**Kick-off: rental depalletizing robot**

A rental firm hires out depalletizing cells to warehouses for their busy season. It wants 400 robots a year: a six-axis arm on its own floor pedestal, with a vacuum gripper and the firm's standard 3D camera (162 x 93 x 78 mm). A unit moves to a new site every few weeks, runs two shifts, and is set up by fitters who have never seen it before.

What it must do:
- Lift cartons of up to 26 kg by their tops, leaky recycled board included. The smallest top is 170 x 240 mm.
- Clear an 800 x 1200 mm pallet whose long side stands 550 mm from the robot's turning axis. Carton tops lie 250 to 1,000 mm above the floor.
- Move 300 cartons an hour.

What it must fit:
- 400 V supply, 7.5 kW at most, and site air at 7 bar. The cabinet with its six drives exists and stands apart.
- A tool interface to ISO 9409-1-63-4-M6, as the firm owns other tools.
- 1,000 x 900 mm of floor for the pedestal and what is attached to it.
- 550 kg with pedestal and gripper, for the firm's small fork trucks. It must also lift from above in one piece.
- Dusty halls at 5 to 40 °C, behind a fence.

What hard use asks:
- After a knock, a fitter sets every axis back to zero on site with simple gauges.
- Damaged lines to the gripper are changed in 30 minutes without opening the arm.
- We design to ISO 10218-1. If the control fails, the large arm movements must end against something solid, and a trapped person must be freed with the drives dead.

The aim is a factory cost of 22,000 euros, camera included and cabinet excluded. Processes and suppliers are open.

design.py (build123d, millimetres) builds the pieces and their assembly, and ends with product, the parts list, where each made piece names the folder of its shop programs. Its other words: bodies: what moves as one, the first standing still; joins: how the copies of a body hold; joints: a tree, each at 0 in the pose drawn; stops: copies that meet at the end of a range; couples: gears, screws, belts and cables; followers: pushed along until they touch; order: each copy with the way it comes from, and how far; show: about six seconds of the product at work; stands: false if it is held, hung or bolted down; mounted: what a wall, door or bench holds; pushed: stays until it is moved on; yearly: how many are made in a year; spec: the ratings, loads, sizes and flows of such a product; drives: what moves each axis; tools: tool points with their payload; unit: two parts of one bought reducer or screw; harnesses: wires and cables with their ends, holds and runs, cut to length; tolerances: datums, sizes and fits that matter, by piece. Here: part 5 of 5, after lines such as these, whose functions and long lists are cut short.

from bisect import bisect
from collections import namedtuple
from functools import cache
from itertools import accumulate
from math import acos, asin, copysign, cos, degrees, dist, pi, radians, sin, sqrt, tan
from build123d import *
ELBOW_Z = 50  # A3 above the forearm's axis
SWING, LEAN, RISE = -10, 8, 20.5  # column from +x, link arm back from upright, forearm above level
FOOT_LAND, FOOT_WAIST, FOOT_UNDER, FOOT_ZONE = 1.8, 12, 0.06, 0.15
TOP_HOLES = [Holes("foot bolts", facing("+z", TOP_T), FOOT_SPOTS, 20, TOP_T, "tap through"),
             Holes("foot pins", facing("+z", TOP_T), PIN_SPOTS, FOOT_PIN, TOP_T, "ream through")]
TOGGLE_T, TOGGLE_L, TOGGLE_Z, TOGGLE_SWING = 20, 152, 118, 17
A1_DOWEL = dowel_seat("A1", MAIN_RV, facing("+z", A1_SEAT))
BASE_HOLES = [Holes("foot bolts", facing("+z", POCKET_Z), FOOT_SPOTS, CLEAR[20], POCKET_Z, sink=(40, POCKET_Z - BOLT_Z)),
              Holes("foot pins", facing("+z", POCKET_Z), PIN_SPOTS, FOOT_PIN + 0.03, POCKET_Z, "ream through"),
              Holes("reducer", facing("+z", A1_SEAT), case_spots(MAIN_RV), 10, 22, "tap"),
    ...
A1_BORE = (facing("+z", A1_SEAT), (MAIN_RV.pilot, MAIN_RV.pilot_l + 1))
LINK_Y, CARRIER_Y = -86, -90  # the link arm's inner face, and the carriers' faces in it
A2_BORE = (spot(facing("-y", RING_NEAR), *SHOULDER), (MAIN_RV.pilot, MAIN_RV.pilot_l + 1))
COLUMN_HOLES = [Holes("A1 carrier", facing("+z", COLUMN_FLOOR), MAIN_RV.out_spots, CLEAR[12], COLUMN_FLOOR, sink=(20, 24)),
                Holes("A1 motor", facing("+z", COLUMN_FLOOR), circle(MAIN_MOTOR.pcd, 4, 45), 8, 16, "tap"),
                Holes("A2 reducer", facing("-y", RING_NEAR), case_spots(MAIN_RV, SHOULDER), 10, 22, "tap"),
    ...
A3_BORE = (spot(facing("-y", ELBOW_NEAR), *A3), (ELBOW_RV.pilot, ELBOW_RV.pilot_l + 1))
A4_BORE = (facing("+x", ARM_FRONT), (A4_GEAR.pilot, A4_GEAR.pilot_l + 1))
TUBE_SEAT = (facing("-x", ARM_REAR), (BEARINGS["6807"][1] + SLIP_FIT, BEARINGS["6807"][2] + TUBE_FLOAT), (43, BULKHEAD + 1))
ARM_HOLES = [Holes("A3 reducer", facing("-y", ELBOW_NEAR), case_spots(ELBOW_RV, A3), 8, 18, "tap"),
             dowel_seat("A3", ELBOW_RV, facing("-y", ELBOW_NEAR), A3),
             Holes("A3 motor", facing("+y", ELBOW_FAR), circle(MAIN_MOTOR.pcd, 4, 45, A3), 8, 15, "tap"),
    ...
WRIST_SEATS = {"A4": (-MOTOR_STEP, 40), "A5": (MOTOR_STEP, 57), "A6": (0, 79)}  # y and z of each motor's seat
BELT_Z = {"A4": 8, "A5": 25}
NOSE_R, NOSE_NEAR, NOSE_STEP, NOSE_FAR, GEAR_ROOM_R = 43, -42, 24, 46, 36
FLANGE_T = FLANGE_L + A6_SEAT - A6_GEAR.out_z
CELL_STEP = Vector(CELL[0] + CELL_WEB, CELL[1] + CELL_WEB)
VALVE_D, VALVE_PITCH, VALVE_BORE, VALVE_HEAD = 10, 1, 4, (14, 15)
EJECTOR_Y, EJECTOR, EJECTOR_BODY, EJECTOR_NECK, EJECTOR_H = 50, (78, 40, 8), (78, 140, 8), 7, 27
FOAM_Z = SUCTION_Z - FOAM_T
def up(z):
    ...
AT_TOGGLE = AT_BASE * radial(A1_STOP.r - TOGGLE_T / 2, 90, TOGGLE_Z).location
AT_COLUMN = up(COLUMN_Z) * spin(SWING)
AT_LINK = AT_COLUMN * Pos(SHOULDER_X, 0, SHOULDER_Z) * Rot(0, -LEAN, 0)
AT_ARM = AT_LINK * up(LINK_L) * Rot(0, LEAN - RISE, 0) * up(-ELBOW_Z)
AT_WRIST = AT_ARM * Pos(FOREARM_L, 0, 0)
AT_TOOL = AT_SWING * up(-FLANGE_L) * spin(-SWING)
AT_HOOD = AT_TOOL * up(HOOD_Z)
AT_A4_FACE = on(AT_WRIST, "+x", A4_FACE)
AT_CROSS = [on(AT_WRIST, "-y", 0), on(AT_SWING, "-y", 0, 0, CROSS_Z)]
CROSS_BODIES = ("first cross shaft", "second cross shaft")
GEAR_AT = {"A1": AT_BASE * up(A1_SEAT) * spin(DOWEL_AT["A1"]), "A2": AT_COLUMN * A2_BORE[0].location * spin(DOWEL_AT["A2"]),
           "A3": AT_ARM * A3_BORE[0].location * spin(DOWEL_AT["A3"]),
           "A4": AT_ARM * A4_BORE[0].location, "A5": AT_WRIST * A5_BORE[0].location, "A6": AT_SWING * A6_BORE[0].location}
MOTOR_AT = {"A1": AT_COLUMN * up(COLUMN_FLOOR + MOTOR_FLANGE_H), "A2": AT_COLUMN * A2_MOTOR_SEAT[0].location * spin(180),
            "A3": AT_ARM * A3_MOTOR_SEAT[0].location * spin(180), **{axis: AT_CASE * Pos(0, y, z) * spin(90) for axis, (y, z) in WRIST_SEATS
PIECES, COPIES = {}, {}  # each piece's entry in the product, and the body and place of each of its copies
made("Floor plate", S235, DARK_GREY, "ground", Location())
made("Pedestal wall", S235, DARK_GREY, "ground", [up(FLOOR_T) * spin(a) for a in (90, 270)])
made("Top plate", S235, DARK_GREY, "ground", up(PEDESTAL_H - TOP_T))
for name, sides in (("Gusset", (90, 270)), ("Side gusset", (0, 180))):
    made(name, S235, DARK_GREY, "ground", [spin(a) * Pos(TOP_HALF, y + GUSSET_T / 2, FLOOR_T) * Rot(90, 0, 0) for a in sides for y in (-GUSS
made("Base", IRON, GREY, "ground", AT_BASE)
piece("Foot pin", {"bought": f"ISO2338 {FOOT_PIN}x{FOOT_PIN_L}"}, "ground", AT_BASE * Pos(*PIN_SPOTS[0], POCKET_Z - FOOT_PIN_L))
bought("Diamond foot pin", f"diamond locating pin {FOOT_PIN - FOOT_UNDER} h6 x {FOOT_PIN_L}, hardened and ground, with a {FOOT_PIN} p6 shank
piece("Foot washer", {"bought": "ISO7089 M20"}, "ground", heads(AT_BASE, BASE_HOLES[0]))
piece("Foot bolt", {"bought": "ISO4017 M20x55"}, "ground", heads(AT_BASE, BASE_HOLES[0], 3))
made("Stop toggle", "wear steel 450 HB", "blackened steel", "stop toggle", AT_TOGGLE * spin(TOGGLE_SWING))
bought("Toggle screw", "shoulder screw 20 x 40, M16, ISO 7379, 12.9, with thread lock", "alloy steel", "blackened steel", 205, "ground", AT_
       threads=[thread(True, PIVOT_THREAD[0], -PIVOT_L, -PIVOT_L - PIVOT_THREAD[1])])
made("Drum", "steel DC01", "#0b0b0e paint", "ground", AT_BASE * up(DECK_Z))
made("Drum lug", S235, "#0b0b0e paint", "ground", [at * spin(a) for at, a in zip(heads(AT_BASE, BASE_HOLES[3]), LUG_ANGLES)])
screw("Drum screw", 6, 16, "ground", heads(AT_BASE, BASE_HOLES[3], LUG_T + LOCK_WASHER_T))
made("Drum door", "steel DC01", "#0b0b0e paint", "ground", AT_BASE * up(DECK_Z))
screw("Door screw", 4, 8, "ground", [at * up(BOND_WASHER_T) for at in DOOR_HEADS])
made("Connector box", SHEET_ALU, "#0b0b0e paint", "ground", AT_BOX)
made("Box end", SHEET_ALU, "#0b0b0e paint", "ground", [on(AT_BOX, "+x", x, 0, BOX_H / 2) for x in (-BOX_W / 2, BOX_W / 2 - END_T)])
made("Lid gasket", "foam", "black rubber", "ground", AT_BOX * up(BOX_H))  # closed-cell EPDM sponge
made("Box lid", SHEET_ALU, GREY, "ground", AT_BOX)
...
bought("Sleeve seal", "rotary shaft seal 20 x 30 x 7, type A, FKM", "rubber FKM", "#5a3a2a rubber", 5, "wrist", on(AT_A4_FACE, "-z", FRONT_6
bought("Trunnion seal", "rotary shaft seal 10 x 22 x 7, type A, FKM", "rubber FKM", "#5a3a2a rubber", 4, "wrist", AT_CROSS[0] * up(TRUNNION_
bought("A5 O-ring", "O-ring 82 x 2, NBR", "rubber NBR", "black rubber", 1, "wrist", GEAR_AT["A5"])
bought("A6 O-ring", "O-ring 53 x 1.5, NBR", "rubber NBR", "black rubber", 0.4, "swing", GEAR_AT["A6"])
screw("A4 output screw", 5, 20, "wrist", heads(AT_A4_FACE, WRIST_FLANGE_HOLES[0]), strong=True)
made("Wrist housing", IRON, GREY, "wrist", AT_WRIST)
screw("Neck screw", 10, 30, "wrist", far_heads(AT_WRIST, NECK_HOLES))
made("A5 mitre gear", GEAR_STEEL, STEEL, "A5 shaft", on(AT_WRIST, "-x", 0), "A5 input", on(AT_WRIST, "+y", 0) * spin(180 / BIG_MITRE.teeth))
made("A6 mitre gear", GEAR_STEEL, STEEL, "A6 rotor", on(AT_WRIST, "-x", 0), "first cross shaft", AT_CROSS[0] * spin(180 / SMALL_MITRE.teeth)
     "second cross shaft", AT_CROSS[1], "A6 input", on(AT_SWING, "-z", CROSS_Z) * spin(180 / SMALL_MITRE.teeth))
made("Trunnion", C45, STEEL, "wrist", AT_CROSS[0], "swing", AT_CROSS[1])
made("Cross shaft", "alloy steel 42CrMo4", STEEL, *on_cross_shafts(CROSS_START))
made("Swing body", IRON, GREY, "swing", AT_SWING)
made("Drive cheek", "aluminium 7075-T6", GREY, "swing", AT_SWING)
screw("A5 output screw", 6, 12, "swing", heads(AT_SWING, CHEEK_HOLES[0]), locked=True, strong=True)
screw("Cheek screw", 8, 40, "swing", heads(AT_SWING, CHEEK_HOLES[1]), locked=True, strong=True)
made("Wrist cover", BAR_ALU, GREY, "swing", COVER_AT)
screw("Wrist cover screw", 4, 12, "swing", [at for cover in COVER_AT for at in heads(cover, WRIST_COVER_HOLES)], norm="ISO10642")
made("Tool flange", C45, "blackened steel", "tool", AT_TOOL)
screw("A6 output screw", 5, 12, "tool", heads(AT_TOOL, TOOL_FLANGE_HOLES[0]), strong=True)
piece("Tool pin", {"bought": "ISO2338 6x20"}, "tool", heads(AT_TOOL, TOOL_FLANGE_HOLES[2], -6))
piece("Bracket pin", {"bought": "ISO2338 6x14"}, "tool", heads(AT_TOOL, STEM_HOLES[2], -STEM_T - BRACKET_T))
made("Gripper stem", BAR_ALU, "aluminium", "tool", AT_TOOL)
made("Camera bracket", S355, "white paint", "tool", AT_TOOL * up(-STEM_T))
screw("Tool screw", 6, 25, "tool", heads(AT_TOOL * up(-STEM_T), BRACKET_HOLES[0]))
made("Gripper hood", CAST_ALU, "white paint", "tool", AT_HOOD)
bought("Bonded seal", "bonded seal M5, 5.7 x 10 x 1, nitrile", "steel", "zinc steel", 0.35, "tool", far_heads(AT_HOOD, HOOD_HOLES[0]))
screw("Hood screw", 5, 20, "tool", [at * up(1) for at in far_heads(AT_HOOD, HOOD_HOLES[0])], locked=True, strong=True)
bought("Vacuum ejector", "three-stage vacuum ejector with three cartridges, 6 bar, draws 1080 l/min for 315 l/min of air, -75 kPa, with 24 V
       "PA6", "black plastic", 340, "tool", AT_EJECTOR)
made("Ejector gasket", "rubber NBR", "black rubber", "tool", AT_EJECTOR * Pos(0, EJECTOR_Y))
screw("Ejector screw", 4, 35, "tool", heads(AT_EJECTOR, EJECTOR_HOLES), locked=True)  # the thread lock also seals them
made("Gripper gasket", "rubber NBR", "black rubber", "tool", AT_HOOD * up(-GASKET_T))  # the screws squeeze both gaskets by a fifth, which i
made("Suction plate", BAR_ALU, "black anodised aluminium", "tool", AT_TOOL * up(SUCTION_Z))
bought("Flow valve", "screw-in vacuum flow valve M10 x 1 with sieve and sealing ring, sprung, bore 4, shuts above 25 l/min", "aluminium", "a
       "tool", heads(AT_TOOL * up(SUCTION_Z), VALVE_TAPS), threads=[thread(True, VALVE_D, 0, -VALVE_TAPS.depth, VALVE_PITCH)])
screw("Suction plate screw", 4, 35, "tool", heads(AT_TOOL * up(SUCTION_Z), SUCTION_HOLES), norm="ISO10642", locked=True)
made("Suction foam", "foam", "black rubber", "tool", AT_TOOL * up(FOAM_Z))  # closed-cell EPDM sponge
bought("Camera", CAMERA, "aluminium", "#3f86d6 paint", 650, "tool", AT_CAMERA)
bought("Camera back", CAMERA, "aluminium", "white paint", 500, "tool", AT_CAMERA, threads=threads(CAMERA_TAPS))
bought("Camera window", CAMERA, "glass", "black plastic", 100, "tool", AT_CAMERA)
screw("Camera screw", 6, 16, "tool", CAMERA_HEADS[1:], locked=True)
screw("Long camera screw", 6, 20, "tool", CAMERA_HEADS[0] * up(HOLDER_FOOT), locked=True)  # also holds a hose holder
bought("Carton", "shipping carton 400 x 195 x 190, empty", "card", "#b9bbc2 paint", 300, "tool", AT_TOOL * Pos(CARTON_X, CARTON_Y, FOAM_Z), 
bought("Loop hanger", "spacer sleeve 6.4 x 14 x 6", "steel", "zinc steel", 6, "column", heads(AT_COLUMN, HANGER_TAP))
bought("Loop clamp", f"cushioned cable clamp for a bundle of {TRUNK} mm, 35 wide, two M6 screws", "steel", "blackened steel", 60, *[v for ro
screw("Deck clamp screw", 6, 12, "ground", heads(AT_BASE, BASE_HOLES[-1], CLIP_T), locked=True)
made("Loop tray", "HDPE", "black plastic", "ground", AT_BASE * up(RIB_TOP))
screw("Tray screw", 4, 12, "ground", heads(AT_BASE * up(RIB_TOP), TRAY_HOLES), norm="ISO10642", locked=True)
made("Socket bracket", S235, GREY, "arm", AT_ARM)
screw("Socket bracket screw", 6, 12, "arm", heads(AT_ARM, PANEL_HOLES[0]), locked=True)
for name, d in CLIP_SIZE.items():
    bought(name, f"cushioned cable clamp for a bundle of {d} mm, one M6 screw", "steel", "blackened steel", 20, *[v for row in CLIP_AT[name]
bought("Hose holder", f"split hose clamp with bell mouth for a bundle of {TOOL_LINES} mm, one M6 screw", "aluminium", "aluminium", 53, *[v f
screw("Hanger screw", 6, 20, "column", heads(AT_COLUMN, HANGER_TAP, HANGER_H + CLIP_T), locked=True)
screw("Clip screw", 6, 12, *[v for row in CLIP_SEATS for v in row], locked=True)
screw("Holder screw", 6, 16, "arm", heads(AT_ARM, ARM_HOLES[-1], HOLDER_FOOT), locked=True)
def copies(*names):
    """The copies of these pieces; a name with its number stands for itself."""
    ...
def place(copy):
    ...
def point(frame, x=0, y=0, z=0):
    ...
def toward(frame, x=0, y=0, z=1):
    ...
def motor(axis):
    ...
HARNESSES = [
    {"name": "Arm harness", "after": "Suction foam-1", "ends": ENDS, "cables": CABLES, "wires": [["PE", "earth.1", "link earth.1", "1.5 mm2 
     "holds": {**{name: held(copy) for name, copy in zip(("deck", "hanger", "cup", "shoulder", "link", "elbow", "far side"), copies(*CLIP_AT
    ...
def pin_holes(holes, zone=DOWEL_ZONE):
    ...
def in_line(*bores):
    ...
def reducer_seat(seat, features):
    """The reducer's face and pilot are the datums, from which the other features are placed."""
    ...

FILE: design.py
def joined(how, first, *others):
    return [[copy, first, how] for copy in copies(*others)]


def put(*names, way=(0, 0, 1), travel=60):
    """A step of the order; way is in the first copy's own frame."""
    return {"put": copies(*names), "from": toward(place(copies(*names)[0]), *way), "travel": travel}


def each(*names, **how):
    return [put(copy, **how) for copy in copies(*names)]


def group(name, steps, way=(0, 0, 1), travel=120):
    """Built on the bench and then fitted; way is in the frame of its first copy."""
    return [{"group": name, "steps": steps}, {"put": [f"@{name}"], "from": toward(place(steps[0]["put"][0]), *way), "travel": travel}]


def reducer(axis):
    return [f"{axis} reducer {part}-1" for part in ("case", "output", "input") if part != "input" or axis in WRIST_SEATS]


def main_motor(axis):
    """The motor takes the reducer's input gear on the bench, and then goes in with it."""
    steps = [put(*motor(axis)), put(f"{axis} reducer input", way=BACK), put(f"Draw screw-{axis[1]}", travel=120)]
    return [*group(f"{axis} motor", steps, travel=520), put(f"{axis} motor screw", travel=450)]


def bearing(size, number=1):
    return [f"Bearing {size} {ring} ring-{number}" for ring in ("outer", "inner")]


def numbers(name, first, last):
    return [f"{name}-{k}" for k in range(first, last + 1)]


def clip(copy, screw_copy):
    return each(copy, screw_copy, travel=24)


def cross_shaft(k):
    """The shaft takes its gear and the bearing beside it under the press; it then goes into the trunnion, whose other bearing stands on a tube anvil."""
    geared = {"group": f"cross gear {k}", "steps": [put(f"Cross shaft-{k}"), put(f"A6 mitre gear-{k + 1}", way=BACK), put(f"Cross shaft shim-{2 * k - 1}"), put(*bearing("6000", 2 * k - 1))]}
    return [geared, *group(CROSS_BODIES[k - 1], [put(f"Trunnion-{k}"), put(f"Trunnion seal-{k}"), put(*bearing("6000", 2 * k)),
                                                 {**put(f"Cross shaft-{k}", way=BACK, travel=80), "put": [f"@cross gear {k}"]},
                                                 put(f"Cross shaft shim-{2 * k}"), put(f"Pulley key-{k}", way=ALONG)])]


def hinge(name, parent, body, frame, way=(0, 0, 1), travel=None):
    return {"name": name, "type": "hinge", "on": parent, "moves": body, "at": point(frame), "axis": toward(frame, *way), **({"range": travel} if travel else {})}


ALONG, ACROSS, BACK = (1, 0, 0), (0, 1, 0), (0, 0, -1)
POSE = {"A1": SWING + 90, "A2": -90 - LEAN, "A3": 90 + LEAN - RISE, "A4": 0, "A5": 90 + RISE, "A6": -SWING}
LIMITS = {"A1": (-185, 185), "A2": (-130, 20), "A3": (-100, 144), "A4": (-350, 350), "A5": (-120, 120), "A6": (-350, 350)}
RANGE = {axis: [end - POSE[axis] for end in ends] for axis, ends in LIMITS.items()}
RATINGS = {"A1": (1500, 3900, 100), "A2": (1600, 4000, 90), "A3": (580, 1500, 90), "A4": (130, 330, 120), "A5": (122, 244, 110), "A6": (78, 156, 160)}  # N m, N m, degrees a second
BODIES = ["ground", "column", "link arm", "arm", "wrist", "swing", "tool", *[f"{axis} rotor" for axis in LIMITS],
          "A4 tube", "A5 shaft", "A5 input", "first cross shaft", "second cross shaft", "tension roller", "A6 input", "stop toggle"]

# A flush plastic plug fills the A5 shaft's keyway while it passes the seals
# The belts are laid slack over their pulleys and then tensioned
# Carrier faces, the motor flange's seat on the column and the wrist's neck take flange sealant, and reducers and mitre gears are filled with grease, which is not drawn
ORDER = [
    *group("pedestal", [put("Floor plate"), *each("Pedestal wall"), put("Top plate"), *each("Gusset", "Side gusset", way=ALONG)]),
    put("Foot pin", "Diamond foot pin"), put("Base"), put("Foot washer"), put("Foot bolt"), *each("A1 stop buffer", travel=20), *each("Stop toggle", "Toggle screw", "Reducer dowel-1", travel=80),
    *group("A1 reducer", [put(*reducer("A1")), *each("Main O-ring-1", "Sealing cap", way=BACK), put("Oil plug-7")]), put("A1 case screw"), *each("Loop clamp-1", "Deck clamp screw", travel=24),
    *group("drum", [put("Drum"), put("Drum lug", way=BACK), *each(*numbers("Clinch nut", 13, 16), travel=20)], travel=320), put(*numbers("Earth lock washer", 3, 5)), put("Drum screw"),
    put("Loop tray"), put("Tray screw"),
    *group("connector box", [put("Connector box"), *each(*numbers("Clinch nut", 1, 12), travel=20), put("Board standoff", way=BACK), put("Box end-1", way=BACK), put("Box end-2"),
                             put("Cable entry frame"), put("Entry frame screw", travel=70), put("Motor power socket"), put("Socket screw"), put("Data socket", "Tool socket-1", "Valve socket-1", "Air inlet-1", "Brake button"),
                             put("Data socket nut", *numbers("Tool socket nut", 1, 3), "Button nut", way=BACK, travel=30),
                             put("Position board", travel=90), put("Board screw")], travel=300),
    put("Box screw"), *each("Earth lock washer-1", "Earth screw-1"),
    *group("column", [put("Column"), put("A1 stop pin"), put("Loop hanger"), *clip("Loop clamp-2", "Hanger screw"), *clip("Trunk clip-1", "Clip screw-1"), *clip("Branch clip-1", "Clip screw-2"),
                      put("Oil plug-1", "Oil plug-2"), put("Shaft seal-2"), put("Reducer dowel-2")]),
    put("A1 carrier screw"), *group("motor flange", each("Motor flange", "Shaft seal-1", "Oil plug-6"), travel=450), *main_motor("A1"),
    *group("A2 reducer", [put(*reducer("A2")), put("Main O-ring-2", way=BACK)]), put("A2 case screw"), *main_motor("A2"),
    *group("link arm", [put("Link arm"), *each("A2 stop buffer", travel=20), *clip("Branch clip-2", "Clip screw-3"), *each("Earth lock washer-2", "Earth screw-2")], way=(0, -1, 0)),
    put("A2 carrier washer"), put("A2 carrier screw"), put("Shoulder cover", travel=90), put("Shoulder cover screw"),
    {"group": "A3 reducer", "steps": [put(*reducer("A3")), put("Elbow O-ring", way=BACK), *each("Elbow seal", "Oil plug-8", "Oil plug-9")]},
    *group("arm", [put("Arm housing"), put("Reducer dowel-3"), *each("A3 stop buffer", travel=20), {**put("A3 reducer case", travel=130), "put": ["@A3 reducer"]}, put("A3 case screw"),
                   put("Dowel pin-1", "Dowel pin-2"), *clip("Branch clip-3", "Clip screw-4"), *clip("Branch clip-4", "Clip screw-5"), *clip("Hose holder-1", "Holder screw"),
                   put("Socket bracket", way=ACROSS), put("Socket bracket screw"), put("Tool socket-2", "Valve socket-2", "Air inlet-2"), put(*numbers("Tool socket nut", 4, 6), way=BACK, travel=30)], way=ACROSS),
    put("A3 carrier washer"), put("A3 carrier screw"), put("Elbow cover", travel=90), put("Elbow cap", travel=90), *main_motor("A3"),
    {"group": "A4 tube", "steps": [put("A4 tube"), put("Tube hub", way=BACK), put("A5 needle bearing", way=BACK)]},
    *group("A4 drive", [put(*reducer("A4")), put("Drive flange", way=BACK), put("Drive flange screw"), put("Disc coupling", way=BACK),
                        {**put("A4 tube", way=BACK), "put": ["@A4 tube"]}, put("Disc coupling screw")], travel=640),
    put("A4 case screw"), put(*bearing("6807"), way=BACK), put("Pulley key-3", way=ALONG), put("A4 pulley", way=BACK), put("A4 set screw"),
    {"group": "A6 shaft", "steps": [put("A6 shaft"), put("Steady bush-1", way=BACK, travel=340), put("Steady bush-2", travel=340)]},
    {"group": "inner shafts", "steps": [put("A5 shaft"), put(*bearing("6804", 2)), put("A5 shaft shim"), put("A5 mitre gear-1", way=BACK), {**put("A6 shaft", travel=880), "put": ["@A6 shaft"]},
                                        put("A6 needle bearing-1", way=BACK), *each("A6 needle bearing-2", "Thrust washer-1"), put("A6 mitre gear-1", way=BACK)]},
    *group("wrist flange", [*each("Wrist flange", "Bearing sleeve"), put(*bearing("6804", 1), way=BACK), put("Sleeve seal", way=BACK),
                            {**put("A5 shaft", travel=880), "put": ["@inner shafts"]}, put("A5 circlip", way=BACK, travel=740)], travel=880),
    put("A4 output screw", travel=180),
    put("Pulley key-4", way=ALONG), put("A5 pulley", way=BACK), *each("A5 set screw", "Thrust washer-2", "Coupling", "Coupling screw-1"), *[{"put": [belt], "in_place": "threaded"} for belt in copies("Arm belt")],
    put("Belt housing", travel=90), put("Belt housing screw"), put("Motor plate"), put("Motor plate screw"),
    *[step for k, axis in enumerate(BELT_Z, 1) for step in group(f"{axis} motor", [put(*motor(axis)), put(f"Motor pulley-{k}", way=BACK), put(f"Pulley set screw-{k}")])],
    put("Belt motor screw", travel=160), put("Belt cover", way=BACK), put("Belt cover screw"),
    put(*motor("A6")), put("Wrist motor screw", travel=160), put("Coupling screw-2"), put("Oil plug-5"),
    put("Wrist housing", way=ALONG, travel=200), put("Neck screw", travel=260), *each("Oil plug-3", "Oil plug-4"), *cross_shaft(1),

    *group("A5 reducer", [put(*reducer("A5")), *each("A5 O-ring", "A5 mitre gear-2", way=BACK)]), put("A5 case screw"),
    *group("swing body", [put("Swing body"), put("Dowel pin-3", "Dowel pin-4"), *each("Oil plug-10", "Oil plug-11")], way=(0, -1, 0), travel=160), put(*bearing("6808")),
    put("Drive cheek", way=ACROSS), put("A5 output screw"), put("Cheek screw"), *cross_shaft(2),
    put("Wrist pulley", "Plain wrist pulley", way=BACK), put("End washer"), put("End screw"),
    {"put": ["Wrist belt-1"], "in_place": "threaded"}, put("Tension roller hub", "Tension roller"), put("Roller screw"),
    *each("Wrist cover"), put(*numbers("Wrist cover screw", 1, 4)), put(*numbers("Wrist cover screw", 5, 8)),
    *group("A6 reducer", [put(*reducer("A6")), *each("A6 O-ring", "A6 mitre gear-4", way=BACK)]), put("A6 case screw"),
    put("Tool flange", way=BACK), put("A6 output screw"), put("Tool pin"), *group("stem", [put("Gripper stem"), put("Bracket pin")], way=BACK),
    *group("camera", [put("Camera bracket"), put("Camera", "Camera back", "Camera window", way=ALONG), put("Hose holder-2", travel=20), put("Camera screw", "Long camera screw")], way=BACK),
    put("Tool screw", travel=140),
    put("Gripper hood", way=BACK), put("Bonded seal"), put("Hood screw"), *each("Ejector gasket", "Vacuum ejector", way=BACK), put("Ejector screw"),
    put("Gripper gasket", way=BACK), *group("suction plate", [put("Suction plate"), put("Flow valve")], way=BACK), put("Suction plate screw"), put("Suction foam", way=BACK),
    put("Drum door", way=(-1, 0, 0)), *each(*numbers("Bonding washer", 1, 4), "Door screw", travel=20),
    put("Lid gasket", travel=40), put("Box lid", travel=90), put(*numbers("Bonding washer", 5, 12), travel=20), put("Lid screw", travel=20), put("Carton", way=BACK),
]

product = {
    "name": "Six-axis depalletizing industrial robot arm with vacuum gripper",
    "yearly": 400,
    "pieces": PIECES,
    "bodies": {body: [f"{name}-{k}" for name, rows in COPIES.items() for k, row in enumerate(rows, 1) if row[0] == body] for body in BODIES},
    "joins": [
        *joined("weld", "Floor plate-1", "Pedestal wall", "Gusset"), *joined("weld", "Top plate-1", "Pedestal wall"),  # MAG
        *joined("weld", "Pedestal wall-1", "Pedestal wall-2", *numbers("Gusset", 1, 2), "Side gusset-2", "Side gusset-3"),
        *joined("weld", "Pedestal wall-2", *numbers("Gusset", 3, 4), "Side gusset-1", "Side gusset-4"), *joined("weld", "Floor plate-1", "Side gusset"),
        *joined("weld", "Drum-1", "Drum lug"), *joined("weld", "Connector box-1", "Box end"),  # TIG
        # Locating pins, keys, seals and caps have their interference in their own tolerance, and are drawn at the nominal size
        *joined("press", "Top plate-1", "Foot pin", "Diamond foot pin"), *joined("press", "Base-1", "Reducer dowel-1"), *joined("press", "Motor flange-1", "Shaft seal-1"),
        *joined("press", "Column-1", "Shaft seal-2", "Reducer dowel-2", "A1 stop pin"),
        *joined("press", "Connector box-1", *numbers("Clinch nut", 1, 12), "Board standoff"), *joined("press", "Drum-1", *numbers("Clinch nut", 13, 16)),  # clinched
        *joined("press", "A1 reducer case-1", "Sealing cap"), *joined("press", "A3 reducer case-1", "Elbow seal"),
        *joined("press", "Arm housing-1", "Dowel pin-1", "Dowel pin-2", "Reducer dowel-3"),
        *joined("press", "Tube hub-1", "A4 tube", "A5 needle bearing", "Bearing 6807 inner ring", "Pulley key-3"), *joined("clamp", "Disc coupling-1", "A4 tube", "Drive flange"),
        # The inner rings of the ball bearings are a push fit, and lie between shim and circlip, or shim and pulley
        *joined("press", "A5 shaft-1", "A6 needle bearing", "Bearing 6804 inner ring", "Pulley key-4", "A5 mitre gear-1"), *joined("snap", "A5 shaft-1", "A5 circlip"),
        *joined("press", "A6 shaft-1", "Steady bush", "A6 mitre gear-1"), *joined("clamp", "Coupling-1", "A6 shaft", "Wrist motor rotor-3"),
        *joined("press", "Bearing sleeve-1", "Wrist flange", "Bearing 6804 outer ring-1", "Sleeve seal"),
        *joined("press", "Trunnion-1", "Wrist housing", "Bearing 6808 inner ring", "Bearing 6000 outer ring-2", "Trunnion seal-1"),
        *joined("press", "Trunnion-2", "Swing body", "Bearing 6000 outer ring-4", "Trunnion seal-2"),
        *joined("press", "Cross shaft-1", "A6 mitre gear-2", "Pulley key-1", *numbers("Bearing 6000 inner ring", 1, 2)),
        *joined("press", "Cross shaft-2", "A6 mitre gear-3", "Pulley key-2", *numbers("Bearing 6000 inner ring", 3, 4)),
        *joined("press", "A5 reducer input-1", "A5 mitre gear-2"), *joined("press", "A6 reducer input-1", "A6 mitre gear-4"),
        *joined("press", "Swing body-1", "Bearing 6808 outer ring", "Dowel pin-3", "Dowel pin-4"), *joined("press", "Tool flange-1", "Tool pin"), *joined("press", "Gripper stem-1", "Bracket pin"),
        *joined("glue", "Suction plate-1", "Suction foam"),
    ],
    "joints": [
        # The ranges are the controller's, which also keeps the tool off the robot: with the camera toward the forearm it holds A5 within 112 degrees.
        # A1, A2 and A3 meet their buffers just beyond; the wrist has no hard stop
        hinge("A1", "ground", "column", AT_COLUMN, travel=RANGE["A1"]),
        hinge("A2", "column", "link arm", AT_LINK * Pos(0, CARRIER_Y, 0), ACROSS, RANGE["A2"]),
        hinge("A3", "link arm", "arm", AT_ARM * Pos(0, CARRIER_Y, ELBOW_Z), ACROSS, RANGE["A3"]),
        hinge("A4", "arm", "wrist", AT_A4_FACE, travel=RANGE["A4"]),
        hinge("A5", "wrist", "swing", AT_WRIST, ACROSS, RANGE["A5"]),
        hinge("A6", "swing", "tool", AT_TOOL * up(FLANGE_T), travel=RANGE["A6"]),
        # The A6 motor stands on the arm; its rotor lies on the A4 axis, and its turn is counted from the wrist
        *[hinge(f"{axis} rotor", parent, f"{axis} rotor", MOTOR_AT[axis], BACK) for axis, parent in zip(LIMITS, ("column", "column", "arm", "arm", "arm", "wrist"))],
        hinge("A4 tube", "arm", "A4 tube", GEAR_AT["A4"]),
        hinge("A5 shaft", "wrist", "A5 shaft", AT_A4_FACE),
        hinge("A5 input", "wrist", "A5 input", GEAR_AT["A5"]),
        hinge("first cross shaft", "wrist", "first cross shaft", AT_CROSS[0] * up(-NOSE_NEAR), BACK),
        hinge("second cross shaft", "swing", "second cross shaft", AT_CROSS[1] * up(-NOSE_NEAR), BACK),
        hinge("tension roller", "swing", "tension roller", place("Tension roller-1")),
        hinge("A6 input", "swing", "A6 input", GEAR_AT["A6"], BACK),
        hinge("A1 stop", "ground", "stop toggle", AT_TOGGLE * up(TOGGLE_T / 2), travel=[-2 * TOGGLE_SWING, 0]),
    ],
    "stops": [{"joint": "A1 stop", "at": at, "between": ["Stop toggle-1", buffer]} for at, buffer in zip((0, -2 * TOGGLE_SWING), copies("A1 stop buffer"))],
    "followers": [{"joint": "A1 stop", "between": ["Stop toggle-1", "A1 stop pin-1"], "pushed": True}],
    "couples": [
        # In an in-line wrist, A4 also turns the A5 and A6 trains, and A5 the A6 train; the controller takes this out, and the couples leave it out
        *[{"follows": shaft, "drive": axis, "ratio": RATIO[axis], "between": [f"{axis} reducer input-1", f"{axis} reducer output-1"], "unit": True}
          for axis, shaft in zip(LIMITS, ("A1 rotor", "A2 rotor", "A3 rotor", "A4 tube", "A5 input", "A6 input"))],
        {"follows": "A4 rotor", "drive": "A4 tube", "between": ["Motor pulley-1", "A4 pulley-1"], "belt": "Arm belt-1"},
        {"follows": "A5 shaft", "drive": "A5 input", "ratio": 1, "between": ["A5 mitre gear-1", "A5 mitre gear-2"]},
        {"follows": "A5 rotor", "drive": "A5 shaft", "between": ["Motor pulley-2", "A5 pulley-1"], "belt": "Arm belt-2"},
        {"follows": "second cross shaft", "drive": "A6 input", "ratio": -1, "between": ["A6 mitre gear-3", "A6 mitre gear-4"]},
        {"follows": "first cross shaft", "drive": "second cross shaft", "between": ["Wrist pulley-1", "Plain wrist pulley-1"], "belt": "Wrist belt-1"},
        {"follows": "A6 rotor", "drive": "first cross shaft", "ratio": -1, "between": ["A6 mitre gear-1", "A6 mitre gear-2"]},
    ],
    "drives": [{"joint": axis, "by": motor(axis)[:2], "rated": rated, "peak": peak, "speed": speed, "brake": True, **({"with": "A4"} if axis in ("A5", "A6") else {})}
               for axis, (rated, peak, speed) in RATINGS.items()],
    # A 26 kg carton slides or peels off the foam from about 150 N sideways; with it the controller keeps to 4 m/s2 (104 N) at the tool, in a stop too.
    # A power cut drops the brakes outside that ramp, and can throw the carton, as on every plain vacuum gripper: the robot works behind the cell's fence
    "tools": [{"on": "Suction foam-1", "at": point(AT_TOOL, 0, 0, FOAM_Z), "payload_kg": 26}],  # with gripper and camera, about 31 kg at the flange
    "tolerances": {"Top plate": {"features": pin_holes(TOP_HOLES[1], FOOT_ZONE)}, "Base": reducer_seat(A1_BORE, pin_holes(A1_DOWEL) + pin_holes(BASE_HOLES[1], FOOT_ZONE)),
                   "Column": reducer_seat(A2_BORE, pin_holes(COLUMN_HOLES[4])), "Arm housing": reducer_seat(A3_BORE, pin_holes(ARM_HOLES[1]) + in_line(A4_BORE, TUBE_SEAT))},
    "order": ORDER,
    "harnesses": HARNESSES,
    "show": [
        {"move": {"A2": 18, "A3": 2, "A5": -20}, "seconds": 0.7},
        {"move": {"A2": -16, "A3": 3, "A5": 9}, "seconds": 0.8},
        {"move": {"A1": -120, "A2": 15, "A3": 0, "A5": -15, "A6": 130}, "seconds": 1.6},
        {"move": {"A2": 60, "A3": -12, "A5": -48}, "seconds": 0.9},
        {"move": {"A2": 15, "A3": 0, "A4": 25, "A5": -15}, "seconds": 0.8},
        {"move": {axis: 0 for axis in LIMITS}, "seconds": 1.6},
    ],
    "stands": False,
    "mounted": ["Floor plate-1"],  # by eight M20 anchors of the site
    "spec": {"grams": 405000, "volts": 400, "watts": 7500, "mates": [["Tool flange-1", "PCD 63"]],
             # The pressure is a vacuum, 0.65 bar below the room, from the foam to the ejector
             "flows": [{"of": "air", "bar": 0.65, "in": point(AT_TOOL, CELL_STEP.X, 0, FOAM_Z + 2), "out": point(AT_HOOD, 48, EJECTOR_Y, 10), "bore": VALVE_BORE}]},
}
